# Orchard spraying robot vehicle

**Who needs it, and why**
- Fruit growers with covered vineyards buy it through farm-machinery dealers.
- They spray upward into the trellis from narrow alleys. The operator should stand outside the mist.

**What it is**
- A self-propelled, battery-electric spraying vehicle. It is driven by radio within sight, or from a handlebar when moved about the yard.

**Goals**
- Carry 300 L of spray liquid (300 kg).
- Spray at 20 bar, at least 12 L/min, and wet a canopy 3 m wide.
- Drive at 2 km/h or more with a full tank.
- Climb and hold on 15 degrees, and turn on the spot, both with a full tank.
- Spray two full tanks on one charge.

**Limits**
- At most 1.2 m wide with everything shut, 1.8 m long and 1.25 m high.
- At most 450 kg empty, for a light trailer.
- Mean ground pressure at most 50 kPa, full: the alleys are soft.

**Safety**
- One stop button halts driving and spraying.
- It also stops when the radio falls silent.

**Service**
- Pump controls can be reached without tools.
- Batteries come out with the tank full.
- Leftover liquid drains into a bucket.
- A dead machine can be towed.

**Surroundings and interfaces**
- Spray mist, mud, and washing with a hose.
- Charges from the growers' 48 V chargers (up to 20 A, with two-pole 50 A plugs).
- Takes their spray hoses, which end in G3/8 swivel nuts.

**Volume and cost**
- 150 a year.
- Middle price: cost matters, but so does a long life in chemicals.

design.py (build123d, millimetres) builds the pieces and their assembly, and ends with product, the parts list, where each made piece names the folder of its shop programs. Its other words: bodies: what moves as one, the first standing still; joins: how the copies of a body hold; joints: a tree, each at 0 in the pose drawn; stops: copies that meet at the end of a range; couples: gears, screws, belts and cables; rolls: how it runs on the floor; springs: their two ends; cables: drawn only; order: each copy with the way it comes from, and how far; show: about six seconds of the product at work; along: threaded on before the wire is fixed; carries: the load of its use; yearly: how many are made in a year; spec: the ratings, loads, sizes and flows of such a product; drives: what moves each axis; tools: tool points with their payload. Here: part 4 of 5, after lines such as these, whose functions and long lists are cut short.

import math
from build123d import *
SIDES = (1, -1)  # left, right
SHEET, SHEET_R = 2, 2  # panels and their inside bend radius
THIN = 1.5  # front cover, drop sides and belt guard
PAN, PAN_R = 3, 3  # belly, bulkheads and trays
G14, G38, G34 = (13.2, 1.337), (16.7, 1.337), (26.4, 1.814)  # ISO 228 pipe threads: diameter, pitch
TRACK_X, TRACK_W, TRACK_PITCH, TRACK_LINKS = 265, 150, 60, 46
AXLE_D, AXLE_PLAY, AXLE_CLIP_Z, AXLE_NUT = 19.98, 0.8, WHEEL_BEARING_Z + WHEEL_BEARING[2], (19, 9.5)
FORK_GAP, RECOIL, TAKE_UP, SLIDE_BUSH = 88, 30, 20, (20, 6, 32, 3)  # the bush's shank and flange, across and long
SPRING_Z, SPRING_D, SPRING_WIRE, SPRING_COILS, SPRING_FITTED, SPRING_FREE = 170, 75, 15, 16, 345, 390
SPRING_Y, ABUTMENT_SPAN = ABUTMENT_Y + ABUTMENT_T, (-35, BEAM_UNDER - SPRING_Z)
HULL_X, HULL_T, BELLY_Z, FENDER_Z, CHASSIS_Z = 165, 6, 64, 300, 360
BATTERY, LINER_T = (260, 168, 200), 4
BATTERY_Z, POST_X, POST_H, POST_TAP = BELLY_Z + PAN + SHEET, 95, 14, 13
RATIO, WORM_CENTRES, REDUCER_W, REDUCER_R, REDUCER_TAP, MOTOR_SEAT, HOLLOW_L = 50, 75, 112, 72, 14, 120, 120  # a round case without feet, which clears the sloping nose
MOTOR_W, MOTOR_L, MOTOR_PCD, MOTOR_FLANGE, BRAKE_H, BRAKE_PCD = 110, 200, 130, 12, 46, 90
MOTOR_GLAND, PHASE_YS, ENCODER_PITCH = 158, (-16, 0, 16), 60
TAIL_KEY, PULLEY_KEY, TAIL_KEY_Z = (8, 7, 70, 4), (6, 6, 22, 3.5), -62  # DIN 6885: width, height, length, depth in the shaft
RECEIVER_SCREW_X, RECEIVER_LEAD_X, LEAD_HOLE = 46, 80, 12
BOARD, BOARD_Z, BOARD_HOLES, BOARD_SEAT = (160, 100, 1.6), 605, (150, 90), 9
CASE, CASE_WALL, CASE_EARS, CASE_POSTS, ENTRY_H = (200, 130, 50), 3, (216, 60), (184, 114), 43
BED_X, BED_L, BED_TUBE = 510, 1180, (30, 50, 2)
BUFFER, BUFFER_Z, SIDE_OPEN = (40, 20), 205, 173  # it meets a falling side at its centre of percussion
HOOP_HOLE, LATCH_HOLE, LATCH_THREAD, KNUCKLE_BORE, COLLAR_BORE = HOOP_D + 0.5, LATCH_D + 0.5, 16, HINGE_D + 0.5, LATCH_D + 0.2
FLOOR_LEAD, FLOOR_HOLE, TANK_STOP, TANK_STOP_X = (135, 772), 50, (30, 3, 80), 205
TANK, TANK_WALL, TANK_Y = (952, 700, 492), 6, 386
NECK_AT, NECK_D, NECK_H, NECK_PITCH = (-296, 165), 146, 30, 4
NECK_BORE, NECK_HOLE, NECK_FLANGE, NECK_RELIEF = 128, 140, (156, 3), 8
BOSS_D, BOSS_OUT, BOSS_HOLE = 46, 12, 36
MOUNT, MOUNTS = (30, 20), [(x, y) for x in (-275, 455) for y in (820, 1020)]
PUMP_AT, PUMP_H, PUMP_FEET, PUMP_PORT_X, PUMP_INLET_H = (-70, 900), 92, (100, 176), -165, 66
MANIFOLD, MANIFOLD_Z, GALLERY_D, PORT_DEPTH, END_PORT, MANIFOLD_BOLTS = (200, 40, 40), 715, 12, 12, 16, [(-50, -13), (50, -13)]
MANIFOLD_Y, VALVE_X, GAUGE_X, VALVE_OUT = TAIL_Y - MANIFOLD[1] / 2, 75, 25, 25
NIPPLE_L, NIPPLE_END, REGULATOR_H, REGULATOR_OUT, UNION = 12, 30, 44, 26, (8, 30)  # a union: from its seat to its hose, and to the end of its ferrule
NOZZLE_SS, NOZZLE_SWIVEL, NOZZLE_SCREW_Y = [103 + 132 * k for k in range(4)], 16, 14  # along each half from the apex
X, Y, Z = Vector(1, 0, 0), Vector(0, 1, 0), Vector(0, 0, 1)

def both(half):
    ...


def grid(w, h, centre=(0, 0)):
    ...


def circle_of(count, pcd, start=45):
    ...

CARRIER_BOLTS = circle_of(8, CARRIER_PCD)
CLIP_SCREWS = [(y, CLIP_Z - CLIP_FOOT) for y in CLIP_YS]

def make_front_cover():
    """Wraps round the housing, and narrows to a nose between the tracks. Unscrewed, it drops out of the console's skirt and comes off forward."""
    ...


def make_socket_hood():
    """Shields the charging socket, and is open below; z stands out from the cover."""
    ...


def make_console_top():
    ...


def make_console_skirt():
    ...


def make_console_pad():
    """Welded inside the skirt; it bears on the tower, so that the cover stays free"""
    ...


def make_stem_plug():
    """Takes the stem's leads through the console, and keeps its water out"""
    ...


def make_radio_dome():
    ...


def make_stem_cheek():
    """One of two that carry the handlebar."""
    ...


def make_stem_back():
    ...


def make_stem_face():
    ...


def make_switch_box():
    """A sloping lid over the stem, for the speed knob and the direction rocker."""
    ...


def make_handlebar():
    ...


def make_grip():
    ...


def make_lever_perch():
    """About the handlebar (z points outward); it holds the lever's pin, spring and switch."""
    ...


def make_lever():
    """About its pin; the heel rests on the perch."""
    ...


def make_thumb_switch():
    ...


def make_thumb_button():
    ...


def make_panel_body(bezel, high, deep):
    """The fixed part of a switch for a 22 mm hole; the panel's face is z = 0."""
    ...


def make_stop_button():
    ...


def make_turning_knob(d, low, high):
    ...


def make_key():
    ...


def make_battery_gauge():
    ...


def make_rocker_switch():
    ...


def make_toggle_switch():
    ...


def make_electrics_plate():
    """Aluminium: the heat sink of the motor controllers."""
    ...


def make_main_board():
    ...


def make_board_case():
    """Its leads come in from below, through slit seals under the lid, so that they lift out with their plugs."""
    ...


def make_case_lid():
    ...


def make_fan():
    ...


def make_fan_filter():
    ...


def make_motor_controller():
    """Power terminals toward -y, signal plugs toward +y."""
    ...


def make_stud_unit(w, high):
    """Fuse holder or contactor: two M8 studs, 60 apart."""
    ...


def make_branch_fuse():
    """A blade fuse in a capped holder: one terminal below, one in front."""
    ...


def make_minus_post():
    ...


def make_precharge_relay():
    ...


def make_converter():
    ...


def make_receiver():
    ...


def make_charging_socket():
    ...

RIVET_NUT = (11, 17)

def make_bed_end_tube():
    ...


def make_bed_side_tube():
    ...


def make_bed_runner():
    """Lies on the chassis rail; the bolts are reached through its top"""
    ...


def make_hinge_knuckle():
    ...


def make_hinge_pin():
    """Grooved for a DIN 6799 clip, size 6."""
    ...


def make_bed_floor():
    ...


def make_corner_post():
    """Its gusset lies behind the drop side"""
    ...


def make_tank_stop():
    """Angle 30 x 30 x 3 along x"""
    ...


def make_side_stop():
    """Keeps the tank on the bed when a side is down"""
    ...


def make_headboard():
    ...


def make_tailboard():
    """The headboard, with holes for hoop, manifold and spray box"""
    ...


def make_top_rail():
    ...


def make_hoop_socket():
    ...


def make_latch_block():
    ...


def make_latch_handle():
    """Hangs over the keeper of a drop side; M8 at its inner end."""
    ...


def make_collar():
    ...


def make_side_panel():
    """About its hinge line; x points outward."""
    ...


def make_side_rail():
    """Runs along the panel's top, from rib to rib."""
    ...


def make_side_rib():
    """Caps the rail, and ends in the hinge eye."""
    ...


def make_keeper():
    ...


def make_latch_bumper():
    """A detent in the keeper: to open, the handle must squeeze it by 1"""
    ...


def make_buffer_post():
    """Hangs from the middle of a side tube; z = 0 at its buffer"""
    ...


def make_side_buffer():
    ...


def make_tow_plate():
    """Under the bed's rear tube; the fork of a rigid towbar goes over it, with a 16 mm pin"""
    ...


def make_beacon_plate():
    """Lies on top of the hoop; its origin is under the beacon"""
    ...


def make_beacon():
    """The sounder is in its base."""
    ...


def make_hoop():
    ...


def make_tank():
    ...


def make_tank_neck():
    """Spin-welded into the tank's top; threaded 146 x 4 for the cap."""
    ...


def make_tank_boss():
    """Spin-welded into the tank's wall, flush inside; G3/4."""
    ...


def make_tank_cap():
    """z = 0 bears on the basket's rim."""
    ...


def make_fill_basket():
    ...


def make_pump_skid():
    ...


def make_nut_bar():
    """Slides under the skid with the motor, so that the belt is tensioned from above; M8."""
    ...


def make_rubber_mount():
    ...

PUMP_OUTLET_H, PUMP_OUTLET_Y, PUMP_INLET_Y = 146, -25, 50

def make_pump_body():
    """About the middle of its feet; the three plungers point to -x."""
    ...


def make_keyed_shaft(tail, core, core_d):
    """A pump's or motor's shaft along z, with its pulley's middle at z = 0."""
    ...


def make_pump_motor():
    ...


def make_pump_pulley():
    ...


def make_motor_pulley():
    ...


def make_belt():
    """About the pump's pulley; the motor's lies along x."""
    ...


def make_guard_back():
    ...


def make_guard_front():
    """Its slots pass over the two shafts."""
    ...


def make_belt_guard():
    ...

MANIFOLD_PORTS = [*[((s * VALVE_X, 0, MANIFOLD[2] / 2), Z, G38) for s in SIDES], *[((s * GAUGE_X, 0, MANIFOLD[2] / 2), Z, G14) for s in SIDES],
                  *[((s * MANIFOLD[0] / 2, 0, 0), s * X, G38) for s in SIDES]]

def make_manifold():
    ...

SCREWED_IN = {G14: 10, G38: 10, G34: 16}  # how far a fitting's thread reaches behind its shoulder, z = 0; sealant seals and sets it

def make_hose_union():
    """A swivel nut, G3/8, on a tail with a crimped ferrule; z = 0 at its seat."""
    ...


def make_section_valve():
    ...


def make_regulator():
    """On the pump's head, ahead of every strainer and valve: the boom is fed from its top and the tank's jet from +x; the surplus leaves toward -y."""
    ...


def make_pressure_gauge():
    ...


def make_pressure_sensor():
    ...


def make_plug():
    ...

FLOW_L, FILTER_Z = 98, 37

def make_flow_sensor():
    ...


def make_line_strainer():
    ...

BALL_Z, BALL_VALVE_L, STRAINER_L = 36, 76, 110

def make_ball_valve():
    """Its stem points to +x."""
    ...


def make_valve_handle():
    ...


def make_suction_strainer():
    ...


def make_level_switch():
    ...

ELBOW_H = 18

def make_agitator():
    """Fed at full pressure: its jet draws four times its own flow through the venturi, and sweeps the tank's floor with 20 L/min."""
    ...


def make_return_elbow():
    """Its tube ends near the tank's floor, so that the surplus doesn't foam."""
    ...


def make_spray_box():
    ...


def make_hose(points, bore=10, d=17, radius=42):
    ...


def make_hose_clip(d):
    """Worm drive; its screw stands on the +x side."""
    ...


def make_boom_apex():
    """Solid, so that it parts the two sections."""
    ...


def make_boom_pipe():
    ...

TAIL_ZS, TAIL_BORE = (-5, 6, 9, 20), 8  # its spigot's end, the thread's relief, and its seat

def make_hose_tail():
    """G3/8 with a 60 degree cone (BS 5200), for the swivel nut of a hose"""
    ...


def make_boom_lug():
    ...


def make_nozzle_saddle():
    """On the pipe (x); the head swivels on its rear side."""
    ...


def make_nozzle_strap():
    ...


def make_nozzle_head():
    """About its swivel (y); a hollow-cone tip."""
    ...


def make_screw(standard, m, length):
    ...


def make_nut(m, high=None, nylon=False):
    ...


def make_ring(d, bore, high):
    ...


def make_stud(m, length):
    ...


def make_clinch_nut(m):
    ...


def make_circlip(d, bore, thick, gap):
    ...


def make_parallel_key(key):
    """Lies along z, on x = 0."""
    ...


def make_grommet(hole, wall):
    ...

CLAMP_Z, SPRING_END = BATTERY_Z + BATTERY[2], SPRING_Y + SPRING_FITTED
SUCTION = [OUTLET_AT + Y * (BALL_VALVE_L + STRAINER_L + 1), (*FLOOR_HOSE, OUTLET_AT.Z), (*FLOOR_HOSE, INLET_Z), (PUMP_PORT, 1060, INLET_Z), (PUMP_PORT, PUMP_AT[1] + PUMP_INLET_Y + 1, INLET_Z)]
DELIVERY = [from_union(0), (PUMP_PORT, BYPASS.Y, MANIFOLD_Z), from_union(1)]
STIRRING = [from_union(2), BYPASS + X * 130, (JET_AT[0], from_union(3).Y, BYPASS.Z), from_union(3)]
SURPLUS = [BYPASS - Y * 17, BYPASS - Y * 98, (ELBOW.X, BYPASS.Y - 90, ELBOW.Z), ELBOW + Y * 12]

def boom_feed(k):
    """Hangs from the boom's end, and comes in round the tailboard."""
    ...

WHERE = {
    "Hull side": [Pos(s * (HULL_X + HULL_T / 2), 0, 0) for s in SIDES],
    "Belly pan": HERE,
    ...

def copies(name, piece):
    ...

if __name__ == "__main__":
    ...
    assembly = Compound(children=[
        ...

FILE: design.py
        *copies("Electrics plate", make_electrics_plate()),  # Electrics plate
        *copies("Tower nut", make_clinch_nut(6)),  # Tower nut
        *copies("Plate screw", make_screw("ISO4762", 6, 12)),  # Plate screw
        *copies("Plate nut", make_clinch_nut(5)),  # Plate nut
        *copies("Unit screw", make_screw("ISO4762", 5, 12)),  # Unit screw
        *copies("Plate grommet", make_grommet(32, PAN)),  # Plate grommet
        *copies("Motor controller", make_motor_controller()),  # Motor controller
        *copies("Main fuse", make_stud_unit(30, 45)),  # Main fuse
        *copies("Contactor", make_stud_unit(48, 45)),  # Contactor
        *copies("Charger fuse", make_branch_fuse()),  # Charger fuse
        *copies("Pump fuse", make_branch_fuse()),  # Pump fuse
        *copies("Key fuse", make_branch_fuse()),  # Key fuse
        *copies("Minus post", make_minus_post()),  # Minus post
        *copies("Precharge relay", make_precharge_relay()),  # Precharge relay
        *copies("Converter", make_converter()),  # Converter
        *copies("Board case", make_board_case()),  # Board case
        *copies("Main board", make_main_board()),  # Main board
        *copies("Board screw", make_screw("ISO7045", 3, 8)),  # Board screw
        *copies("Case lid", make_case_lid()),  # Case lid
        *copies("Lid screw", make_screw("ISO4762", 4, 12)),  # Lid screw
        *copies("Fan", make_fan()),  # Fan
        *copies("Fan filter", make_fan_filter()),  # Fan filter
        *copies("Fan screw", make_screw("ISO4762", 4, 55)),  # Fan screw
        *copies("Fan nut", make_nut(4, nylon=True)),  # Fan nut
        *copies("Front cover", make_front_cover()),  # Front cover
        *copies("Cover screw", make_screw("ISO7380", 6, 12)),  # Cover screw
        *copies("Socket hood", make_socket_hood()),  # Socket hood
        *copies("Hood nut", make_clinch_nut(5)),  # Hood nut
        *copies("Hood screw", make_screw("ISO7380", 5, 8)),  # Hood screw
        *copies("Badge nut", make_clinch_nut(4)),  # Badge nut
        *copies("Badge screw", make_screw("ISO7380", 4, 6)),  # Badge screw
        *copies("Charging socket", make_charging_socket()),  # Charging socket
        *copies("Socket nut", make_clinch_nut(4)),  # Socket nut
        *copies("Socket screw", make_screw("ISO4762", 4, 20)),  # Socket screw
        *copies("Socket grommet", make_grommet(22, THIN)),  # Socket grommet
        *copies("Console top", make_console_top()),  # Console top
        *copies("Console skirt", make_console_skirt()),  # Console skirt
        *copies("Console pad", make_console_pad()),  # Console pad
        *copies("Console screw", make_screw("ISO7380", 6, 16)),  # Console screw
        *copies("Stem plug", make_stem_plug()),  # Stem plug
        *copies("Lead grommet", make_grommet(LEAD_HOLE, SHEET)),  # Lead grommet
        *copies("Radio dome", make_radio_dome()),  # Radio dome
        *copies("Dome nut", make_clinch_nut(5)),  # Dome nut
        *copies("Dome screw", make_screw("ISO7380", 5, 10)),  # Dome screw
        *copies("Receiver", make_receiver()),  # Receiver
        *copies("Receiver nut", make_clinch_nut(4)),  # Receiver nut
        *copies("Receiver screw", make_screw("ISO4762", 4, 10)),  # Receiver screw
        *copies("Stem cheek", make_stem_cheek()),  # Stem cheek
        *copies("Stem back", make_stem_back()),  # Stem back
        *copies("Stem face", make_stem_face()),  # Stem face
        *copies("Stem nut", make_clinch_nut(4)),  # Stem nut
        *copies("Switch box", make_switch_box()),  # Switch box
        *copies("Box screw", make_screw("ISO7380", 4, 8)),  # Box screw
        *copies("Handlebar", make_handlebar()),  # Handlebar
        *copies("Grip", make_grip()),  # Grip
        *copies("Lever perch", make_lever_perch()),  # Lever perch
        *copies("Lever", make_lever()),  # Lever
        *copies("Thumb switch", make_thumb_switch()),  # Thumb switch
        *copies("Thumb button", make_thumb_button()),  # Thumb button
        *copies("Stop switch", make_panel_body(29, 5, 38)),  # Stop switch
        *copies("Stop button", make_stop_button()),  # Stop button
        *copies("Key switch", make_panel_body(40, 7, 40)),  # Key switch
        *copies("Switch key", make_key()),  # Switch key
        *copies("Speed pot", make_panel_body(30, 2, 28)),  # Speed pot
        *copies("Speed knob", make_turning_knob(35, 2.5, 18)),  # Speed knob
        *copies("Panel nut", make_nut(22)),  # Panel nut
        *copies("Battery gauge", make_battery_gauge()),  # Battery gauge
        *copies("Rocker switch", make_rocker_switch()),  # Rocker switch
        *copies("Toggle switch", make_toggle_switch()),  # Toggle switch
        *copies("Toggle nut", make_nut(6, 3.2)),  # Toggle nut
        *copies("Bed end tube", make_bed_end_tube()),  # Bed end tube
        *copies("Bed side tube", make_bed_side_tube()),  # Bed side tube
        *copies("Bed runner", make_bed_runner()),  # Bed runner
        *copies("Bed bolt", make_screw("ISO4762", 10, 20)),  # Bed bolt
        *copies("Rivet nut", make_ring(RIVET_NUT[0], 8, RIVET_NUT[1])),  # Rivet nut
        *copies("Bed floor", make_bed_floor()),  # Bed floor
        *copies("Floor grommet", make_grommet(FLOOR_HOLE, SHEET)),  # Floor grommet
        *copies("Corner post", make_corner_post()),  # Corner post
        *copies("Tank stop", make_tank_stop()),  # Tank stop
        *copies("Side stop", make_side_stop()),  # Side stop
        *copies("Headboard", make_headboard()),  # Headboard
        *copies("Tailboard", make_tailboard()),  # Tailboard
        *copies("Top rail", make_top_rail()),  # Top rail
        *copies("Hoop socket", make_hoop_socket()),  # Hoop socket
        *copies("Foot bolt", make_screw("ISO4017", 8, 20)),  # Foot bolt
        *copies("Post bolt", make_screw("ISO4017", 6, 16)),  # Post bolt
        *copies("Post nut", make_nut(6, nylon=True)),  # Post nut
        *copies("Latch block", make_latch_block()),  # Latch block
        *copies("Latch handle", make_latch_handle()),  # Latch handle
        *copies("Latch collar", make_collar()),  # Latch collar
        *copies("Latch washer", make_ring(16, 8.4, 0.5)),  # Latch washer
        *copies("Latch nut", make_nut(8, nylon=True)),  # Latch nut
        *copies("Side panel", make_side_panel()),  # Side panel
        *copies("Side rib", make_side_rib()),  # Side rib
        *copies("Side rail", make_side_rail()),  # Side rail

        *copies("Keeper", make_keeper()),  # Keeper
        *copies("Latch bumper", make_latch_bumper()),  # Latch bumper
        *copies("Buffer post", make_buffer_post()),  # Buffer post
        *copies("Tow plate", make_tow_plate()),  # Tow plate
        *copies("Side buffer", make_side_buffer()),  # Side buffer
        *copies("Hinge knuckle", make_hinge_knuckle()),  # Hinge knuckle
        *copies("Hinge pin", make_hinge_pin()),  # Hinge pin
        *copies("Hinge clip", make_circlip(12, 6, 0.7, 5.2)),  # Hinge clip
        *copies("Hoop", make_hoop()),  # Hoop
        *copies("Hoop spacer", make_collar()),  # Hoop spacer
        *copies("Hoop bolt", make_screw("ISO4017", 6, 40)),  # Hoop bolt
        *copies("Hoop nut", make_nut(6, nylon=True)),  # Hoop nut
        *copies("Beacon plate", make_beacon_plate()),  # Beacon plate
        *copies("Beacon", make_beacon()),  # Beacon
        *copies("Beacon nut", make_nut(8, nylon=True)),  # Beacon nut
        *copies("Tank", make_tank()),  # Tank
        *copies("Tank neck", make_tank_neck()),  # Tank neck
        *copies("Tank boss", make_tank_boss()),  # Tank boss
        *copies("Fill basket", make_fill_basket()),  # Fill basket
        *copies("Tank cap", make_tank_cap()),  # Tank cap
        *copies("Ball valve", make_ball_valve()),  # Ball valve
        *copies("Valve handle", make_valve_handle()),  # Valve handle
        *copies("Suction strainer", make_suction_strainer()),  # Suction strainer
        *copies("Level switch", make_level_switch()),  # Level switch
        *copies("Agitator", make_agitator()),  # Agitator
        *copies("Return elbow", make_return_elbow()),  # Return elbow
        *copies("Pump skid", make_pump_skid()),  # Pump skid
        *copies("Rubber mount", make_rubber_mount()),  # Rubber mount
        *copies("Mount nut", make_nut(8, nylon=True)),  # Mount nut
        *copies("Skid nut", make_clinch_nut(5)),  # Skid nut
        *copies("Pump body", make_pump_body()),  # Pump body
        *copies("Pump crank", make_keyed_shaft(-175, (-167, -57), 61)),  # Pump crank
        *copies("Pump motor", make_pump_motor()),  # Pump motor
        *copies("Pump rotor", make_keyed_shaft(-207, (-191, -53), 60)),  # Pump rotor
        *copies("Pump bolt", make_screw("ISO4017", 8, 25)),  # Pump bolt
        *copies("Pump nut", make_nut(8, 6.5)),  # Pump nut
        *copies("Nut bar", make_nut_bar()),  # Nut bar
        *copies("Pump pulley", make_pump_pulley()),  # Pump pulley
        *copies("Motor pulley", make_motor_pulley()),  # Motor pulley
        *copies("Pulley key", make_parallel_key(PULLEY_KEY)),  # Pulley key
        *copies("Pulley screw", make_stud(6, 10)),  # Pulley screw
        *copies("Belt", make_belt()),  # Belt
        *copies("Belt guard", make_belt_guard()),  # Belt guard
        *copies("Guard front", make_guard_front()),  # Guard front
        *copies("Guard back", make_guard_back()),  # Guard back
        *copies("Guard screw", make_screw("ISO7380", 5, 10)),  # Guard screw
        *copies("Manifold", make_manifold()),  # Manifold
        *copies("Manifold bolt", make_screw("ISO4762", 6, 55)),  # Manifold bolt
        *copies("Tail nut", make_nut(6, nylon=True)),  # Tail nut
        *copies("Section valve", make_section_valve()),  # Section valve
        *copies("Pressure sensor", make_pressure_sensor()),  # Pressure sensor
        *copies("Pressure gauge", make_pressure_gauge()),  # Pressure gauge
        *copies("Regulator", make_regulator()),  # Regulator
        *copies("Manifold plug", make_plug()),  # Manifold plug
        *copies("Flow sensor", make_flow_sensor()),  # Flow sensor
        *copies("Line strainer", make_line_strainer()),  # Line strainer
        *copies("Spray box", make_spray_box()),  # Spray box
        *copies("Spray box bolt", make_screw("ISO4762", 6, 16)),  # Spray box bolt
        *copies("Suction hose", make_hose(SUCTION, 19, 27, 55)),  # Suction hose
        *copies("Return hose", make_hose(SURPLUS, 13, 20, 50)),  # Return hose
        *copies("Suction clip", make_hose_clip(27)),  # Suction clip
        *copies("Return clip", make_hose_clip(20)),  # Return clip
        *copies("Hose union", make_hose_union()),  # Hose union
        *copies("Delivery hose", make_hose(DELIVERY)),  # Delivery hose
        *copies("Agitator hose", make_hose(STIRRING)),  # Agitator hose
        *copies("Left boom hose", make_hose(boom_feed(0))),  # Left boom hose
        *copies("Right boom hose", make_hose(boom_feed(1))),  # Right boom hose
        *copies("Boom apex", make_boom_apex()),  # Boom apex
        *copies("Boom pipe", make_boom_pipe()),  # Boom pipe
        *copies("Hose tail", make_hose_tail()),  # Hose tail
        *copies("Boom lug", make_boom_lug()),  # Boom lug
        *copies("Lug bolt", make_screw("ISO4017", 6, 40)),  # Lug bolt
        *copies("Lug nut", make_nut(6, nylon=True)),  # Lug nut
        *copies("Nozzle saddle", make_nozzle_saddle()),  # Nozzle saddle
        *copies("Nozzle strap", make_nozzle_strap()),  # Nozzle strap
        *copies("Nozzle head", make_nozzle_head()),  # Nozzle head
        *copies("Nozzle screw", make_screw("ISO4762", 4, 16)),  # Nozzle screw
    ])

# ---------------------------------------------------------------- the product

STEEL, FREE_CUTTING, ALUMINIUM = "mild steel S235", "free-cutting steel 11SMnPb30", "aluminium 6061-T6"
BLACK, ORANGE, ZINC, WHITE, RUBBER = "#1a1b1d paint", "#d8391a paint", "zinc steel", "#e9e8e0 plastic", "black rubber"
COARSE = {3: 0.5, 4: 0.7, 5: 0.8, 6: 1, 8: 1.25, 10: 1.5, 12: 1.75, 16: 2}


def made(folder, material, finish, **more):
    return {"folder": folder, "material": material, "finish": finish, **more}


def std(name):
    return {"bought": name, **({"finish": ZINC} if name.startswith(("ISO7380", "ISO4762")) else {})}


def unit(name, finish, grams=None, **more):
    return {"bought": name, "finish": finish, **({"grams": grams} if grams else {}), **more}


def male(d, start, end, pitch=None):
    return {"male": True, "d": d, "pitch": pitch or COARSE[d], "from": list(start), "to": list(end)}


def female(d, start, end, pitch=None):
    return {**male(d, start, end, pitch), "male": False}


def pipe(size):
    return male(size[0], (0, 0, 0), (0, 0, -SCREWED_IN[size]), size[1])


def nipple(z):
    return male(G38[0], (NIPPLE_END - NIPPLE_L, 0, z), (NIPPLE_END, 0, z), G38[1])


REDUCER, MOTOR = "worm gear reducer size 75, round face-mounted case without feet, 50:1, hollow shaft 28", "brushless motor 48 V 1500 W, 3000 rpm, 4.8 Nm, flange 110"
BRAKE, BEARING_6307 = "spring-applied brake 48 V 20 W, 8 Nm", "ball bearing 6307-2RS C3, 35 x 80 x 21"
PUMP, PUMP_MOTOR = "three-plunger pump 22 L/min, 30 bar, 800 rpm, brass head, stainless plungers", "brushless motor 48 V 1000 W, 2000 rpm, 4.8 Nm, foot"
LEVER, THUMB_UNIT, POT = "hand lever with return spring and switch, clamp 22", "thumb push switch, clamp 22", "panel potentiometer 22 mm, 10k"
STOP_UNIT, KEY_UNIT, ISOLATOR_UNIT = "emergency stop switch 22 mm, latching, NC 6 A", "key switch 22 mm, 48 V 10 A", "battery isolator switch 48 V 250 A"
BALL_VALVE, NOZZLE = "ball valve G3/4", "swivel nozzle with O-rings and hollow-cone tip 1.3, 1.7 L/min at 20 bar"
PANEL_THREAD = [male(22, (0, 0, -1), (0, 0, -28), 1)]
PUMP_THREAD = [female(G38[0], *[(PUMP_PORT_X, PUMP_OUTLET_Y, PUMP_OUTLET_H - deep) for deep in (0, PORT_DEPTH)], G38[1])]
CASE_THREADS = [*[female(4, (u, v, CASE[2]), (u, v, CASE[2] - 12)) for u, v in grid(*CASE_POSTS)], *[female(3, (u, v, BOARD_SEAT), (u, v, BOARD_SEAT - 7.5)) for u, v in grid(*BOARD_HOLES)]]
POST_THREADS = [female(8, (x, 0, BATTERY[2] + POST_H), (x, 0, BATTERY[2] + POST_H - POST_TAP)) for x in both(POST_X)]
REDUCER_THREADS = [*[female(8, (s * REDUCER_W / 2, u, v), (s * (REDUCER_W / 2 - REDUCER_TAP), u, v)) for s in SIDES for u, v in CARRIER_BOLTS],
                   *[female(8, (u, WORM_CENTRES + v, MOTOR_SEAT), (u, WORM_CENTRES + v, MOTOR_SEAT - 16)) for u, v in circle_of(4, MOTOR_PCD)]]

PIECES = {
    # Chassis
    "Hull side": made("hull_side", "structural steel S355", BLACK, threads=[female(6, (-HULL_T / 2, y, z), (HULL_T / 2, y, z)) for y, z in CLIP_SCREWS]),
    "Belly pan": made("belly_pan", STEEL, BLACK),
    "Front bulkhead": made("front_bulkhead", STEEL, BLACK),
    "Rear bulkhead": made("rear_bulkhead", STEEL, BLACK),
    "Tail plate": made("tail_plate", STEEL, BLACK),
    "Fender": made("fender", STEEL, BLACK),
    "Tower": made("tower", STEEL, BLACK),
    "Bed rail": made("bed_rail", STEEL, BLACK),
    "Outrigger": made("outrigger", STEEL, BLACK),
    "Beam plate": made("beam_plate", "structural steel S355", BLACK),
    "Beam top": made("beam_top", STEEL, BLACK),
    "Beam rib": made("beam_rib", STEEL, BLACK),
    "Spring abutment": made("spring_abutment", STEEL, BLACK),
    "Spring guide": made("spring_guide", STEEL, BLACK),
    "Battery tray": made("battery_tray", STEEL, BLACK),
    "Tray end": made("tray_end", STEEL, BLACK),
    "Battery door": made("battery_door", STEEL, BLACK),
    "Door nut": std("CLINCH M6"),
    "Door screw": std("ISO4762 M6x12"),
    "Rail nut": unit("weld nut DIN 929 M10", BLACK, material=STEEL, threads=[female(10, (0, 0, 0), (0, 0, 8))]),
    "Axle nut": unit("square weld nut DIN 928 M12", BLACK, material=STEEL, threads=[female(12, (0, 0, 0), (0, 0, AXLE_NUT[1]))]),
    "Pan nut": unit("weld nut DIN 929 M8", BLACK, material=STEEL, threads=[female(8, (0, 0, 0), (0, 0, 6.5))]),
    # Batteries
    "Tray liner": unit("self-adhesive EPDM foam tape 30 x 6", RUBBER, material="foam"),
    "Battery": unit("sealed lead battery 12 V 60 Ah, with grips", "dark grey plastic", 18500, threads=POST_THREADS),
    "Battery clamp": made("battery_clamp", STEEL, ZINC),
    "Tie rod": std("ROD M8x220"),
    "Tie nut": std("ISO7040 M8"),
    "Terminal fuse": unit("terminal fuse 200 A 58 V, M8", "red plastic", 60, threads=[male(8, (0, 0, 0), (0, 0, -10))]),
    "Battery socket": unit("battery connector 175 A, 2 poles, keyed, IP67, panel socket", "grey plastic", 130),
    "Battery plug": unit("battery connector 175 A, 2 poles, keyed, IP67, cable plug", "grey plastic", 130),
    "Coupler nut": std("CLINCH M5"),
    "Coupler screw": std("ISO4762 M5x12"),
    "Loom grommet": unit("grommet 46 x 3", RUBBER, material="rubber EPDM"),
    "Loom clip": unit("rubber-lined P-clip 28, M6", ZINC, 18, material=STEEL),
    "Clip screw": std("ISO4762 M6x8"),
    "Isolator": unit(ISOLATOR_UNIT, "black plastic", 120, threads=PANEL_THREAD),
    "Isolator knob": unit(ISOLATOR_UNIT, "red plastic", 20),
    # Running gear
    "Track": unit("rubber track belt 150 x 60 x 46, steel links and cord", RUBBER, 14200, material="rubber NR"),
    "Roller": made("roller", "steel C45", BLACK),
    "Idler": made("idler", "ductile iron", BLACK),
    "Wheel outer ring": std("BEARING 6204"),
    "Wheel inner ring": std("BEARING 6204"),
    "Wheel circlip": unit("circlip DIN 472 47 x 1.75", "blackened steel", material="spring steel", flexible=True),
    "Axle circlip": unit("circlip DIN 471 20 x 1.2", "blackened steel", material="spring steel", flexible=True),
    "Wheel seal": unit("double-lip shaft seal 20 x 47 x 7", RUBBER, material="rubber NBR"),
    "Roller axle": made("roller_axle", "steel C45", ZINC),
    "Roller bolt": std("ISO4017 M12x120"),
    "Idler axle": made("idler_axle", "steel C45", ZINC),
    "Slide bush": made("slide_bush", FREE_CUTTING, ZINC),
    "Idler bolt": std("ISO4017 M12x140"),
    "Idler nut": std("ISO7040 M12"),
    "Fork arm": made("fork_arm", STEEL, BLACK),
    "Fork bridge": made("fork_bridge", STEEL, BLACK),
    "Tension rod": std("ROD M16x500"),
    "Spring seat": made("spring_seat", STEEL, ZINC),
    "Tension nut": std("ISO4032 M16"),
    "Jam nut": std("ISO4035 M16"),
    "Retainer nut": std("ISO7040 M16"),
    "Recoil spring": made("recoil_spring", "spring steel", BLACK),
    # Track drives
    "Reducer case": unit(REDUCER, "aluminium", 5400, threads=REDUCER_THREADS),
    "Worm wheel": unit(REDUCER, "bronze", 2600),
    "Worm": unit(REDUCER, "steel", 1000),
    "Motor stator": unit(MOTOR, "dark grey paint", 5200, threads=[female(5, (u, v, MOTOR_L), (u, v, MOTOR_L - 14)) for u, v in circle_of(3, BRAKE_PCD, 60)]),
    "Motor rotor": unit(MOTOR, "steel", 2200),
    "Motor bolt": std("ISO4762 M8x25"),
    "Brake": unit(BRAKE, ZINC, 1500, threads=[female(4, (0, y, BRAKE_H), (0, y, BRAKE_H - 12)) for y in both(ENCODER_PITCH / 2)]),
    "Brake disc": unit(BRAKE, "steel", 250),
    "Brake screw": std("ISO4762 M5x55"),
    "Encoder": unit("Hall encoder 5 V, 64 pulses", "black plastic", 60),
    "Encoder screw": std("ISO4762 M4x12"),
    "Bearing carrier": made("bearing_carrier", "ductile iron", BLACK),
    "Carrier bolt": std("ISO4762 M8x25"),
    "Shaft outer ring": unit(BEARING_6307, "steel", 310),
    "Shaft inner ring": unit(BEARING_6307, "steel", 150),
    "Bearing spacer": made("bearing_spacer", STEEL, "steel"),
    "Outer spacer": made("outer_spacer", STEEL, "steel"),
    "Shaft circlip": unit("circlip DIN 471 35 x 1.5", "blackened steel", material="spring steel", flexible=True),
    "Carrier circlip": unit("circlip DIN 472 80 x 2.5", "blackened steel", material="spring steel", flexible=True),
    "Shaft seal": unit("double-lip shaft seal 45 x 80 x 8", RUBBER, material="rubber NBR"),
    "Drive shaft": made("drive_shaft", "steel C45", "steel"),
    "Reducer key": unit("parallel key DIN 6885 A 8 x 7 x 70", "steel", material="steel C45"),
    "Sprocket": made("sprocket", "ductile iron", BLACK),
    "Drive pin": unit("grooved clevis pin 12 x 58, hardened", ZINC, material="steel C45"),
    "Pin clip": std("DIN6799 9"),
    # Electrics
    "Electrics plate": made("electrics_plate", "aluminium 5052-H32", "aluminium"),
    "Tower nut": std("CLINCH M6"),
    "Plate screw": std("ISO4762 M6x12"),
    "Plate nut": std("CLINCH M5"),
    "Unit screw": std("ISO4762 M5x12"),
    "Plate grommet": unit("grommet 32 x 3", RUBBER, material="rubber EPDM"),
    "Motor controller": unit("brushless motor controller 48 V 80 A peak, CAN, enable input, brake output, IP66", "aluminium", 1100),
    "Main fuse": unit("fuse 150 A 58 V in holder", "black plastic", 120),
    "Contactor": unit("contactor 48 V 200 A with auxiliary contact, coil 12 V 8 W", "black plastic", 450),
    "Charger fuse": unit("blade fuse 30 A 58 V in holder", "black plastic", 25),
    "Pump fuse": unit("blade fuse 40 A 58 V in holder", "black plastic", 25),
    "Key fuse": unit("blade fuse 5 A 58 V in holder", "black plastic", 25),
    "Minus post": unit("busbar terminal 250 A", "black plastic", 130),
    "Precharge relay": unit("precharge relay 48 V, coil 12 V 1 W, with resistor 47 ohm 25 W", "black plastic", 90),
    "Converter": unit("DC-DC converter 48 V to 12 V 10 A, fused", "aluminium", 280),
    "Board case": unit("control box 200 x 130 x 50, IP65, with split cable seals", "light grey plastic", material="PC", threads=CASE_THREADS),
    "Main board": made("main_board", "FR4", "green plastic"),
    "Board screw": std("ISO7045 M3x8"),
    "Case lid": unit("lid with gasket for a control box 200 x 130", "clear", material="PC"),
    "Lid screw": std("ISO4762 M4x12"),
    "Fan": unit("fan 120 x 38, 12 V 12 W, 300 m3/h, IP68", "black plastic", 300),
    "Fan filter": unit("filter grille 120 with washable mat", "black plastic", 50, material="PP"),
    "Fan screw": std("ISO4762 M4x55"),
    "Fan nut": std("ISO10511 M4"),
    # Front housing
    "Front cover": made("front_cover", STEEL, ORANGE),
    "Cover screw": std("ISO7380 M6x12"),
    "Socket hood": made("socket_hood", STEEL, ORANGE),
    "Hood nut": std("CLINCH M5"),
    "Hood screw": std("ISO7380 M5x8"),
    "Badge nut": std("CLINCH M4"),
    "Badge screw": std("ISO7380 M4x6"),
    "Charging socket": unit("charging socket SB50, 48 V 50 A", "grey plastic", 45),
    "Socket nut": std("CLINCH M4"),
    "Socket screw": std("ISO4762 M4x20"),
    "Socket grommet": unit("grommet 22 x 1.5", RUBBER, material="rubber EPDM"),
    # Console
    "Console top": made("console_top", STEEL, BLACK),
    "Console skirt": made("console_skirt", STEEL, BLACK),
    "Console pad": made("console_pad", STEEL, BLACK),
    "Console screw": std("ISO7380 M6x16"),
    "Stem plug": unit("bulkhead connector M22, 12 poles, keyed, IP67", "black plastic", 40, threads=PANEL_THREAD),
    "Lead grommet": unit("grommet 12 x 2", RUBBER, material="rubber EPDM"),
    "Radio dome": made("radio_dome", "ASA", "#3b3f40 plastic"),
    "Dome nut": std("CLINCH M5"),
    "Dome screw": std("ISO7380 M5x10"),
    "Receiver": unit("radio receiver 12 V with aerial, IP65", "black plastic", 140),
    "Receiver nut": std("CLINCH M4"),
    "Receiver screw": std("ISO4762 M4x10"),
    "Stem cheek": made("stem_cheek", STEEL, BLACK),
    "Stem back": made("stem_back", STEEL, BLACK),
    "Stem face": made("stem_face", STEEL, BLACK),
    "Stem nut": std("CLINCH M4"),
    "Switch box": made("switch_box", STEEL, ORANGE),
    "Box screw": std("ISO7380 M4x8"),
    "Handlebar": made("handlebar", STEEL, BLACK),
    "Grip": unit("handlebar grip 22", "#22262c rubber", material="rubber EPDM"),
    "Lever perch": unit(LEVER, "black plastic", 70),
    "Lever": unit(LEVER, "black plastic", 40),
    "Thumb switch": unit(THUMB_UNIT, "black plastic", 35),
    "Thumb button": unit(THUMB_UNIT, "light grey plastic", 5),
    "Stop switch": unit(STOP_UNIT, "black plastic", 45, threads=PANEL_THREAD),
    "Stop button": unit(STOP_UNIT, "#d0182c plastic", 12),
    "Key switch": unit(KEY_UNIT, "chrome", 70, threads=PANEL_THREAD),
    "Switch key": unit(KEY_UNIT, "chrome", 12),
    "Speed pot": unit(POT, "black plastic", 25, threads=PANEL_THREAD),
    "Speed knob": unit(POT, "black plastic", 15),
    "Panel nut": unit("panel nut M22 x 1", "black plastic", 3, threads=[female(22, (0, 0, 0), (0, 0, 6), 1)]),
    "Battery gauge": unit("battery bar gauge 5 V, serial, snap-in", "#c4ccd4 plastic", 15, material="ABS"),
    "Rocker switch": unit("rocker switch 12 V 3 A, snap-in, IP65", "black plastic", 5, material="PA6"),
    "Toggle switch": unit("toggle switch 12 V 3 A, sealed", "chrome", 6, threads=[male(6, (0, 0, -SHEET), (0, 0, 6), 0.75)]),
    "Toggle nut": std("ISO4035 M6x0.75"),
    # Bed
    "Bed end tube": made("bed_end_tube", STEEL, BLACK),
    "Bed side tube": made("bed_side_tube", STEEL, BLACK),
    "Bed runner": made("bed_runner", STEEL, BLACK),
    "Bed bolt": std("ISO4762 M10x20"),
    "Rivet nut": unit("countersunk rivet nut M8", ZINC, material=STEEL, threads=[female(8, (0, 0, 0), (0, 0, RIVET_NUT[1]))]),
    "Bed floor": made("bed_floor", STEEL, ORANGE),
    "Floor grommet": unit("grommet 50 x 2", RUBBER, material="rubber EPDM"),
    "Corner post": made("corner_post", STEEL, ORANGE),
    "Tank stop": made("tank_stop", STEEL, ORANGE),
    "Side stop": made("side_stop", STEEL, ORANGE),
    "Headboard": made("headboard", STEEL, ORANGE),
    "Tailboard": made("tailboard", STEEL, ORANGE),
    "Top rail": made("top_rail", STEEL, ORANGE),
    "Hoop socket": made("hoop_socket", STEEL, ORANGE),
    "Foot bolt": std("ISO4017 M8x20"),
    "Post bolt": std("ISO4017 M6x16"),
    "Post nut": std("ISO7040 M6"),
    "Latch block": made("latch_block", STEEL, ORANGE),
    "Latch handle": made("latch_handle", STEEL, ZINC, threads=[male(8, (0, 0, 0), (LATCH_THREAD, 0, 0))]),
    "Latch collar": made("collar", STEEL, ZINC),
    "Latch washer": std("DIN137 M8"),
    "Latch nut": std("ISO7040 M8"),
    "Side panel": made("side_panel", STEEL, ORANGE),
    "Side rib": made("side_rib", STEEL, ORANGE),
    "Side rail": made("side_rail", STEEL, ORANGE),
    "Keeper": made("keeper", STEEL, ORANGE),
    "Latch bumper": unit("push-in rubber bumper 8 x 2.5, hole 5", RUBBER, material="rubber EPDM"),
    "Buffer post": made("buffer_post", STEEL, BLACK),
    "Tow plate": made("tow_plate", STEEL, BLACK),
    "Side buffer": unit("rubber buffer 40 x 20, M8 stud", RUBBER, 55, threads=[male(8, (0, 0, 0), (0, 0, -20))]),
    "Hinge knuckle": made("hinge_knuckle", STEEL, BLACK),
    "Hinge pin": made("hinge_pin", "stainless steel 303", "stainless steel"),
    "Hinge clip": std("DIN6799 6"),
    "Hoop": made("hoop", STEEL, "#8d9496 paint"),
    "Hoop spacer": made("collar", STEEL, ZINC),
    "Hoop bolt": std("ISO4017 M6x40"),
    "Hoop nut": std("ISO7040 M6"),
    "Beacon plate": made("beacon_plate", STEEL, "#8d9496 paint"),
    "Beacon": unit("LED beacon with sounder, amber, 12 V 3 W, 95 dB, IP67, M8 stud", "#e8920c plastic", 250, threads=[male(8, (0, 0, 0), (0, 0, -15))]),
    "Beacon nut": std("ISO7040 M8"),
    # Tank
    "Tank": made("tank", "HDPE", WHITE),
    "Tank neck": made("tank_neck", "HDPE", WHITE, threads=[male(NECK_D, (0, 0, NECK_H), (0, 0, NECK_FLANGE[1] + NECK_RELIEF), NECK_PITCH)]),
    "Tank boss": made("tank_boss", "HDPE", WHITE, threads=[female(G34[0], (0, 0, BOSS_OUT), (0, 0, -TANK_WALL), G34[1])]),
    "Fill basket": unit("filling basket 127, 18 mesh", "black plastic", material="PP"),
    "Tank cap": unit("vented tank cap 146 x 4 with gasket", "#1d4fc4 plastic", material="PP", threads=[female(NECK_D, (0, 0, 0), (0, 0, -28), NECK_PITCH)]),
    "Ball valve": unit(BALL_VALVE, "brass", 300, threads=[pipe(G34), female(G34[0], (0, 0, BALL_VALVE_L), (0, 0, BALL_VALVE_L - SCREWED_IN[G34] - 2), G34[1])]),
    "Valve handle": unit(BALL_VALVE, "red paint", 60),
    "Suction strainer": unit("suction strainer G3/4, 50 mesh", "black plastic", 260, material="PP", threads=[pipe(G34)]),
    "Level switch": unit("float level switch G3/4", "black plastic", 50, material="PP", threads=[pipe(G34)]),
    "Agitator": unit("venturi agitator G3/4, jet 1.3, 4 L/min at 20 bar", "black plastic", material="PA6-GF30", threads=[pipe(G34), nipple(ELBOW_H)]),
    "Return elbow": unit("return elbow G3/4 with drop tube", "black plastic", material="PP", threads=[pipe(G34)]),
    # Pump set
    "Pump skid": made("pump_skid", STEEL, BLACK),
    "Rubber mount": unit("rubber mount 30 x 20, M8 studs", RUBBER, 45, threads=[male(8, (0, 0, 0), (0, 0, -15)), male(8, (0, 0, MOUNT[1]), (0, 0, MOUNT[1] + 15))]),
    "Mount nut": std("ISO7040 M8"),
    "Skid nut": std("CLINCH M5"),
    "Pump body": unit(PUMP, "aluminium", 6500, threads=PUMP_THREAD),
    "Pump crank": unit(PUMP, "steel", 900),
    "Pump motor": unit(PUMP_MOTOR, "dark grey paint", 5000),
    "Pump rotor": unit(PUMP_MOTOR, "steel", 1900),
    "Pump bolt": std("ISO4017 M8x25"),
    "Pump nut": unit("weld nut DIN 929 M8", BLACK, material=STEEL, threads=[female(8, (0, 0, 0), (0, 0, 6.5))]),
    "Nut bar": made("nut_bar", STEEL, ZINC),
    "Pump pulley": made("pump_pulley", ALUMINIUM, "aluminium"),
    "Motor pulley": made("motor_pulley", ALUMINIUM, "aluminium"),
    "Pulley key": unit("parallel key DIN 6885 A 6 x 6 x 22", "steel", material="steel C45"),
    "Pulley screw": std("ISO4026 M6x10"),
    "Belt": unit("V-belt XPZ 925", RUBBER, material="rubber CR"),
    "Belt guard": made("belt_guard", STEEL, ORANGE),
    "Guard front": made("guard_front", STEEL, ORANGE),
    "Guard back": made("guard_back", STEEL, ORANGE),
    "Guard screw": std("ISO7380 M5x10"),
    "Manifold": made("manifold", "brass C360", "brass", threads=[female(d, mouth, tuple(Vector(mouth) - way * PORT_DEPTH), pitch) for mouth, way, (d, pitch) in MANIFOLD_PORTS]),
    "Manifold bolt": std("ISO4762 M6x55"),
    "Tail nut": std("ISO7040 M6"),
    "Section valve": unit("solenoid valve G3/8, 12 V 10 W, 40 bar", "brass", 380, threads=[pipe(G38), nipple(VALVE_OUT)]),
    "Pressure sensor": unit("pressure sensor G1/4, 40 bar, 5 V", "stainless steel", 70, threads=[pipe(G14)]),
    "Pressure gauge": unit("pressure gauge 63, G1/4, 40 bar", "stainless steel", 190, threads=[pipe(G14)]),
    "Regulator": unit("pressure regulator and relief valve G3/8, 5 to 22 bar, 40 L/min, swivel inlet", "brass", 450,
                      threads=[pipe(G38), nipple(REGULATOR_OUT), male(G38[0], (0, 0, REGULATOR_H), (0, 0, REGULATOR_H + NIPPLE_L), G38[1])]),
    "Manifold plug": unit("plug G3/8", "brass", 35, threads=[pipe(G38)]),
    "Flow sensor": unit("flow sensor G3/8, 30 L/min, 5 V", "brass", 210, threads=[pipe(G38), female(G38[0], (0, 0, FLOW_L), (0, 0, FLOW_L - 13), G38[1])]),
    "Line strainer": unit("line strainer G3/8, 80 mesh, 40 bar", "black plastic", 160, threads=[pipe(G38), nipple(FILTER_Z)]),
    "Spray box": unit("junction box IP66 with glands", "light grey plastic", 260),
    "Spray box bolt": std("ISO4762 M6x16"),
    "Suction hose": unit("suction hose 19 x 27", RUBBER, material="rubber EPDM", flexible=True),
    "Return hose": unit("return hose 13 x 20", RUBBER, material="rubber EPDM", flexible=True),
    "Suction clip": unit("worm-drive hose clip 20 to 32", "stainless steel", material="stainless steel 304"),
    "Return clip": unit("worm-drive hose clip 16 to 25", "stainless steel", material="stainless steel 304"),
    "Hose union": unit("swivel-nut hose end G3/8 for hose 10, with ferrule", "brass", material="brass CW617N", threads=[female(G38[0], (0, 0, 0), (0, 0, -SCREWED_IN[G38]), G38[1])]),
    "Delivery hose": unit("spray hose 10 x 17, 40 bar", RUBBER, material="rubber EPDM", flexible=True),
    "Agitator hose": unit("spray hose 10 x 17, 40 bar", RUBBER, material="rubber EPDM", flexible=True),
    "Left boom hose": unit("spray hose 10 x 17, 40 bar", RUBBER, material="rubber EPDM", flexible=True),
    "Right boom hose": unit("spray hose 10 x 17, 40 bar", RUBBER, material="rubber EPDM", flexible=True),
    # Boom
    "Boom apex": made("boom_apex", "stainless steel 304", "stainless steel"),
    "Boom pipe": made("boom_pipe", "stainless steel 304", "stainless steel"),
    "Hose tail": made("hose_tail", "stainless steel 304", "stainless steel", threads=[male(G38[0], (0, 0, TAIL_ZS[2]), (0, 0, TAIL_ZS[3]), G38[1])]),
    "Boom lug": made("boom_lug", "stainless steel 304", "stainless steel"),
    "Lug bolt": std("ISO4017 M6x40"),
    "Lug nut": std("ISO7040 M6"),
    "Nozzle saddle": unit(NOZZLE, "black plastic", 14, material="PA6-GF30", threads=[female(4, (0, y, 1), (0, y, 10)) for y in both(NOZZLE_SCREW_Y)]),
    "Nozzle strap": unit("pipe strap 16 for a nozzle body", "black plastic", 6, material="PA6-GF30"),
    "Nozzle head": unit(NOZZLE, "stainless steel", 25),
    "Nozzle screw": std("ISO4762 M4x16"),
}


def c(name, *numbers):
    """The names of these copies of a piece, or of all."""
    return [f"{name}-{k}" for k in numbers or range(1, len(WHERE[name]) + 1)]


def share(name, k, parts=2):
    """The copies that belong to the k-th of several like units."""
    each = len(WHERE[name]) // parts
    return c(name)[(k - 1) * each:k * each]


def shares(k, *names, parts=2):
    return [copy for name in names for copy in share(name, k, parts)]


def place_of(copy):
    name, _, k = copy.rpartition("-")
    return WHERE[name][int(k) - 1]


def listed(vector):
    return [round(v, 5) + 0 for v in vector]


def axis_of(copy, way=Z):
    place = place_of(copy)
    return (place * Pos(way)).position - place.position


def joint(name, copy, way=Z, kind="hinge", on="frame", **more):
    """A joint at the origin of a copy, about one of the product's axes or (way=None) the copy's own z."""
    return {"name": name, "type": kind, "on": on, "moves": name, "at": listed(place_of(copy).position), "axis": listed(axis_of(copy) if way is None else way), **more}


def joined(how, firsts, seconds):
    """Joins each of the firsts to one of the seconds, shared out in order."""
    return [[a, seconds[k * len(seconds) // len(firsts)], how] for k, a in enumerate(firsts)]


HANDS = {1: "left", 2: "right"}
PRESSURE_HOSES = ("Delivery", "Agitator", "Left boom", "Right boom")
BODIES, JOINTS, STOPS, COUPLES, SPRINGS = {"frame": []}, [], [], [], []
for k, hand in HANDS.items():
    s, sprocket, fork = SIDES[k - 1], f"{hand} sprocket", f"{hand} fork"
    BODIES[sprocket] = shares(k, "Sprocket", "Drive shaft", "Worm wheel", "Reducer key", "Shaft inner ring", "Bearing spacer", "Shaft circlip", "Drive pin", "Pin clip")
    BODIES[f"{hand} rotor"] = shares(k, "Motor rotor", "Worm", "Brake disc")
    BODIES[fork] = [*shares(k, "Fork arm", "Fork bridge", "Tension rod", "Spring seat", "Tension nut", "Jam nut", "Retainer nut", "Idler axle", "Slide bush", "Idler bolt", "Idler nut"),
                    *c("Recoil spring", k), *shares(8 + k, "Wheel inner ring", "Axle circlip", parts=10)]
    BODIES[f"{hand} idler"] = [f"Idler-{k}", *shares(8 + k, "Wheel outer ring", "Wheel circlip", "Wheel seal", parts=10)]
    BODIES[f"{hand} side"] = shares(k, "Side panel", "Side rib", "Side rail", "Keeper", "Latch bumper")
    BODIES[f"{hand} lever"] = [f"Lever-{k}"]
    JOINTS += [joint(sprocket, f"Sprocket-{k}", X), joint(f"{hand} rotor", f"Motor rotor-{k}"), joint(fork, f"Idler-{k}", Y, "slide", range=[-RECOIL, 0]),
               joint(f"{hand} idler", f"Idler-{k}", X, on=fork), joint(f"{hand} lever", f"Lever-{k}", -axis_of(f"Lever-{k}", Y), range=[0, 24], holds_by="hand")]
    STOPS += [{"joint": fork, "at": 0, "between": [f"Retainer nut-{k}", f"Spring abutment-{k}"]}, {"joint": fork, "at": -RECOIL, "between": [f"Slide bush-{2 * k - 1}", f"Beam plate-{2 * k}"]},
              {"joint": f"{hand} side", "at": 0, "between": [f"Side panel-{k}", f"Corner post-{k}"]}, {"joint": f"{hand} side", "at": SIDE_OPEN, "between": [f"Side rib-{3 * k - 1}", f"Side buffer-{k}"]}]
    COUPLES += [{"follows": f"{hand} rotor", "drive": sprocket, "ratio": RATIO, "between": [f"Worm-{k}", f"Worm wheel-{k}"], "unit": True},
                {"follows": f"{hand} idler", "drive": sprocket, "between": [f"Idler-{k}", f"Sprocket-{k}"], "belt": f"Track-{k}"}]
    SPRINGS += [{"copy": f"Recoil spring-{k}", "from": ["frame", [s * TRACK_X, SPRING_Y, SPRING_Z]], "to": [fork, [s * TRACK_X, SPRING_END, SPRING_Z]]}]
    latches = {f"latch {n}": 120 for n in ((1, 4), (2, 3))[k - 1]}
    JOINTS += [joint(f"{hand} side", f"Side panel-{k}", s * Y, range=[0, SIDE_OPEN], after=latches, holds_by="hand")]
for k in range(1, 9):
    BODIES[f"roller {k}"] = [f"Roller-{k}", *shares(k, "Wheel outer ring", "Wheel circlip", "Wheel seal", parts=10)]
    BODIES[f"nozzle {k}"] = [f"Nozzle head-{k}"]
    JOINTS += [joint(f"roller {k}", f"Roller-{k}", X), joint(f"nozzle {k}", f"Nozzle head-{k}", Y, holds_by=[f"Nozzle head-{k}", f"Nozzle saddle-{k}"])]
for k in range(1, 5):
    BODIES[f"latch {k}"] = shares(k, "Latch handle", "Latch collar", "Latch washer", "Latch nut", parts=4)
    JOINTS += [joint(f"latch {k}", f"Latch handle-{k}", -X if k < 3 else X, range=[-7, 198], holds_by=[f"Latch washer-{k}", f"Latch block-{k}"])]
BODIES.update({"pump": ["Pump crank-1", "Pump pulley-1", "Pulley key-1", "Pulley screw-1"], "pump rotor": ["Pump rotor-1", "Motor pulley-1", "Pulley key-2", "Pulley screw-2"],
               "stop button": ["Stop button-1"], "key": ["Switch key-1"], "speed knob": ["Speed knob-1"], "isolator": ["Isolator knob-1"], "tank valve": ["Valve handle-1"],
               "drain valve": ["Valve handle-2"], "tank cap": ["Tank cap-1"]})
JOINTS += [joint("pump", "Pump crank-1", Y), joint("pump rotor", "Pump rotor-1", Y),
           joint("stop button", "Stop button-1", Y, "slide", range=[0, 4], holds_by=["Stop button-1", "Stop switch-1"]),
           joint("key", "Switch key-1", None, range=[0, 90], holds_by=["Switch key-1", "Key switch-1"]),
           joint("speed knob", "Speed knob-1", None, range=[-135, 135], holds_by=["Speed knob-1", "Speed pot-1"]),
           joint("isolator", "Isolator knob-1", None, range=[0, 90], holds_by=["Isolator knob-1", "Isolator-1"]),
           joint("tank valve", "Valve handle-1", Z, range=[0, 90], holds_by=["Valve handle-1", "Ball valve-1"]),
           joint("drain valve", "Valve handle-2", -X, range=[0, 90], holds_by=["Valve handle-2", "Ball valve-2"]),
           joint("tank cap", "Tank cap-1", Z, "screw", pitch=NECK_PITCH, range=[0, 1980], comes_out=True)]
COUPLES += [{"follows": "pump rotor", "drive": "pump", "between": ["Motor pulley-1", "Pump pulley-1"], "belt": "Belt-1"}]

# MIG welds on steel, TIG on the boom, spin welds on the tank. Floor and bed frame are one weldment, masked for its two colours.
# A screw without a nylon-insert nut or a lock washer goes in with thread-locker, which no join says
JOINS = [
    *[[a, b, "weld"] for b in c("Hull side") for a in ("Belly pan-1", "Front bulkhead-1", "Rear bulkhead-1", "Tail plate-1")],
    *joined("weld", c("Fender"), c("Hull side")), *joined("weld", c("Fender"), c("Tower")), *joined("weld", c("Bed rail"), c("Hull side")),
    *joined("weld", c("Rail nut"), c("Bed rail")), *joined("weld", c("Outrigger"), c("Hull side")), *joined("weld", c("Outrigger"), c("Beam plate", 1, 3)),
    *joined("weld", c("Beam plate"), c("Beam top")), *joined("weld", c("Beam plate"), c("Spring abutment")), *joined("weld", c("Spring guide"), c("Spring abutment")),
    *joined("weld", c("Axle nut"), c("Beam plate", 1, 3)), *joined("weld", c("Pan nut") + c("Tray end") + c("Battery door"), c("Battery tray")),
    *joined("weld", c("Beam plate"), c("Beam rib")), *joined("weld", c("Fork arm"), c("Fork bridge")),
    *joined("weld", c("Console top") + c("Console pad"), c("Console skirt")), *[[a, b, "weld"] for a in c("Stem cheek") for b in ("Console top-1", "Stem face-1", "Stem back-1", "Handlebar-1")],
    *[[a, b, "weld"] for b in c("Bed end tube") for a in c("Bed side tube") + c("Bed runner")], *joined("weld", c("Hinge knuckle"), c("Bed side tube")),
    *joined("weld", c("Bed runner") + c("Bed side tube") + c("Corner post") + c("Tank stop") + c("Side stop"), c("Bed floor")),
    *joined("weld", c("Buffer post"), c("Bed side tube")), *joined("weld", c("Pump nut"), c("Pump skid")),
    ["Tow plate-1", "Bed end tube-2", "weld"], ["Beacon plate-1", "Hoop-1", "weld"],
    *[join for name in ("Top rail", "Hoop socket", "Latch block") for join in joined("weld", c(name), ["Headboard-1", "Tailboard-1"])],
    *joined("weld", c("Side rib"), c("Side panel")), *joined("weld", c("Side rail"), c("Side panel")), *joined("weld", c("Side rail"), c("Side rib", 1, 3, 4, 6)),
    *joined("weld", c("Keeper"), c("Side rib", 1, 3, 4, 6)), *joined("weld", c("Latch collar"), c("Latch handle")),
    *joined("weld", c("Boom pipe"), c("Boom apex")), *joined("weld", c("Hose tail"), c("Boom pipe")), *joined("weld", c("Boom lug"), c("Boom pipe")),
    *joined("weld", c("Guard front") + c("Guard back"), c("Belt guard")), *joined("weld", c("Tank boss") + c("Tank neck"), c("Tank")),
    *joined("press", c("Wheel outer ring"), c("Roller") + c("Idler")), *joined("snap", c("Wheel circlip"), c("Roller") + c("Idler")),
    *joined("press", c("Wheel seal"), c("Roller") + c("Idler")), *joined("snap", c("Axle circlip"), c("Roller axle") + c("Idler axle")),
    *joined("press", c("Shaft inner ring"), c("Drive shaft")), *joined("press", c("Shaft seal"), c("Bearing carrier")), *joined("snap", c("Pin clip"), c("Drive pin")),
    *joined("snap", c("Shaft circlip"), c("Drive shaft")), *joined("snap", c("Carrier circlip"), c("Bearing carrier")), *joined("snap", c("Hinge clip"), c("Hinge pin")),
    *[join for nuts, sheet in [("Tower nut", "Tower"), ("Plate nut", "Electrics plate"), ("Hood nut", "Front cover"), ("Socket nut", "Front cover"),
                               ("Dome nut", "Console top"), ("Receiver nut", "Console top"), ("Stem nut", "Stem cheek"), ("Skid nut", "Pump skid"), ("Grip", "Handlebar"),
                               ("Door nut", "Rear bulkhead"), ("Coupler nut", "Battery door"), ("Badge nut", "Front cover"), ("Battery plug", "Battery socket")]
      for join in joined("press", c(nuts), c(sheet))],
    *joined("snap", c("Loom grommet"), ["Front bulkhead-1", "Rear bulkhead-1"]), *joined("snap", c("Plate grommet"), c("Electrics plate")),
    ["Socket grommet-1", "Front cover-1", "snap"], *joined("snap", c("Floor grommet"), c("Bed floor")), *joined("snap", c("Latch bumper"), c("Keeper")),
    *joined("snap", c("Lead grommet"), [*c("Stem cheek"), "Console top-1"]), ["Battery gauge-1", "Stem face-1", "snap"], ["Rocker switch-1", "Switch box-1", "snap"],
    *joined("clamp", c("Lever perch") + c("Thumb switch"), c("Handlebar")),
    *joined("crimp", c("Rivet nut")[:-2], c("Bed end tube")), *joined("crimp", c("Rivet nut")[-2:], c("Buffer post")),
    ["Tank-1", "Bed floor-1", "rests"], ["Fill basket-1", "Tank neck-1", "rests"],
    *[[f"{hose} hose-1", end, "press"] for hose, *ends in [("Suction", "Suction strainer-1", "Pump body-1"), ("Return", "Regulator-1", "Return elbow-1")] for end in ends],
    *joined("crimp", c("Hose union"), [f"{hose} hose-1" for hose in PRESSURE_HOSES]),
    *joined("clamp", c("Suction clip") + c("Return clip"), ["Suction hose-1", "Return hose-1"]), ["Tray liner-1", "Battery tray-1", "glue"],
]


def first(names):
    return [{"put": names}]


def put(names, way, travel):
    return [{"put": names, "from": listed(way), "travel": travel}]


def along(names, travel, way=Z):
    """Copies that come along an axis of their own; one step for each direction."""
    ways = {}
    for copy in names:
        ways.setdefault(tuple(listed(axis_of(copy, way))), []).append(copy)
    return [step for direction, some in ways.items() for step in put(some, direction, travel)]


def then(names, travel, onward, way=Z):
    """The same, for copies that are first brought in sideways; onward is a move, or a function of the copy's place."""
    return [{"put": [copy], "path": [listed(axis_of(copy, way) * travel), listed(onward(place_of(copy).position) if callable(onward) else onward)]} for copy in names]


def off_the_end(place):
    return Y * (50 if place.Y > BED_L / 2 else -50)


def group(name, steps, way, travel):
    return [{"group": name, "steps": steps}, *put([f"@{name}"], way, travel)]


def bearing(kind, n):
    return [f"{kind} outer ring-{n}", f"{kind} inner ring-{n}"]


def wheel_steps(wheel, axle, n):
    return [*first([wheel]), *along(share("Wheel circlip", n, 10), 40), *along(bearing("Wheel", 2 * n - 1), 40), *along(bearing("Wheel", 2 * n), 40), *along([axle], 100),
            *along(share("Axle circlip", n, 10), 30), *along(share("Wheel seal", n, 10), 30)]


def beam_steps(k):
    out = SIDES[k - 1] * X
    return group(f"beam {k}", [*first(c("Beam plate", 2 * k - 1)), *along(share("Axle nut", k), 20), *along(share("Outrigger", k), 20, -Z),
                               *group(f"abutment {k}", [*first(c("Spring abutment", k)), *put(c("Spring guide", k), Y, 20)], out, 80),
                               *put(c("Beam rib", k), out, 20), *put(c("Beam plate", 2 * k), out, 20), *put(c("Beam top", k), Z, 20)], out, 30)


def running_gear_steps(k):
    out = SIDES[k - 1] * X
    return [*put(c("Recoil spring", k), Y, 610),
            *group(f"fork {k}", [*first(c("Fork bridge", k)), *put(c("Fork arm", 2 * k - 1), X, 20), *put(c("Fork arm", 2 * k), -X, 20), *put(c("Tension rod", k), -Y, 30),
                                 *[step for copy in (f"Jam nut-{2 * k}", f"Jam nut-{2 * k - 1}", f"Tension nut-{k}", f"Spring seat-{k}") for step in put([copy], -Y, 500)]], Y, 700),
            *put(c("Retainer nut", k), -Y, 90),
            *group(f"idler {k}", wheel_steps(f"Idler-{k}", f"Idler axle-{k}", 8 + k), Y, 180),
            *along(share("Slide bush", k), 15), *along(c("Idler bolt", k), 145), *along(c("Idler nut", k), 30),
            *[step for n in range(4 * k - 3, 4 * k + 1) for step in group(f"roller {n}", wheel_steps(f"Roller-{n}", f"Roller axle-{n}", n), -Z, 90) + along(c("Roller bolt", n), 125)]]

def drive_steps(k):
    out = SIDES[k - 1] * X
    shaft = [*first(c("Drive shaft", k)), *put(bearing("Shaft", 2 * k), -out, 190), *put(shares(k, "Bearing spacer", "Outer spacer"), -out, 170), *put(bearing("Shaft", 2 * k - 1), -out, 150),
             *put(c("Shaft circlip", 2 * k - 1), -out, 130), *along(c("Reducer key", k), 15, X)]
    carrier = [*first(c("Bearing carrier", k)), *group(f"shaft {k}", shaft, out, 200), *put(c("Carrier circlip", k), out, 80), *put(c("Shaft seal", k), out, 80)]
    motor = [*first(shares(k, "Motor stator", "Motor rotor")), *put(shares(k, "Brake", "Brake disc"), Z, 70), *put(share("Brake screw", k), Z, 60),
             *put(c("Encoder", k), Z, 25), *put(share("Encoder screw", k), Z, 15)]
    return [{"put": shares(k, "Reducer case", "Worm wheel", "Worm"), "path": [listed(out * -10), listed(Z * 650)]}, *group(f"carrier {k}", carrier, out, 130), *put(share("Carrier bolt", k), out, 35),
            *put(c("Sprocket", k), out, 80), *put(c("Shaft circlip", 2 * k), out, 15), *along(c("Drive pin", k), 62), *put(c("Pin clip", k), out, 30),
            *group(f"motor {k}", motor, Z, 500), *put(share("Motor bolt", k), Z, 30)]


def board_steps(k, board):
    out = (-Y, Y)[k - 1]
    return group(board, [*first(c(board)), *put(c("Top rail", k), out, 40), *put(share("Hoop socket", k), out, 40), *put(share("Latch block", k), out, 40)], Z, 200)


def side_steps(k):
    steps = [*first(c("Side panel", k)), *along(share("Side rib", k), 50, X), *along(share("Side rail", k), 50, X), *along(share("Keeper", k), 20, Y),
             *along(share("Latch bumper", k), 15)]
    return group(f"side {k}", steps, SIDES[k - 1] * X, 60)


def with_nuts(name, sheet, nuts, way, travel):
    return group(name, [*first(c(sheet)), *along(nuts, 8)], way, travel)


CHASSIS_STEPS = [
    *first(c("Belly pan")), *put(c("Hull side", 1), X, 20), *put(c("Hull side", 2), -X, 20),
    *put(["Front bulkhead-1", "Tail plate-1"], Z, 320), *with_nuts("doorway", "Rear bulkhead", c("Door nut"), Z, 320),
    *[step for k in HANDS for step in beam_steps(k) + group(f"rail {k}", [*first(c("Bed rail", k)), *along(share("Rail nut", k), 15)], SIDES[k - 1] * X, 30)],
    *put(c("Fender"), Z, 70), *with_nuts("tower", "Tower", c("Tower nut"), Z, 70),
    *along(c("Loom grommet"), 15)]
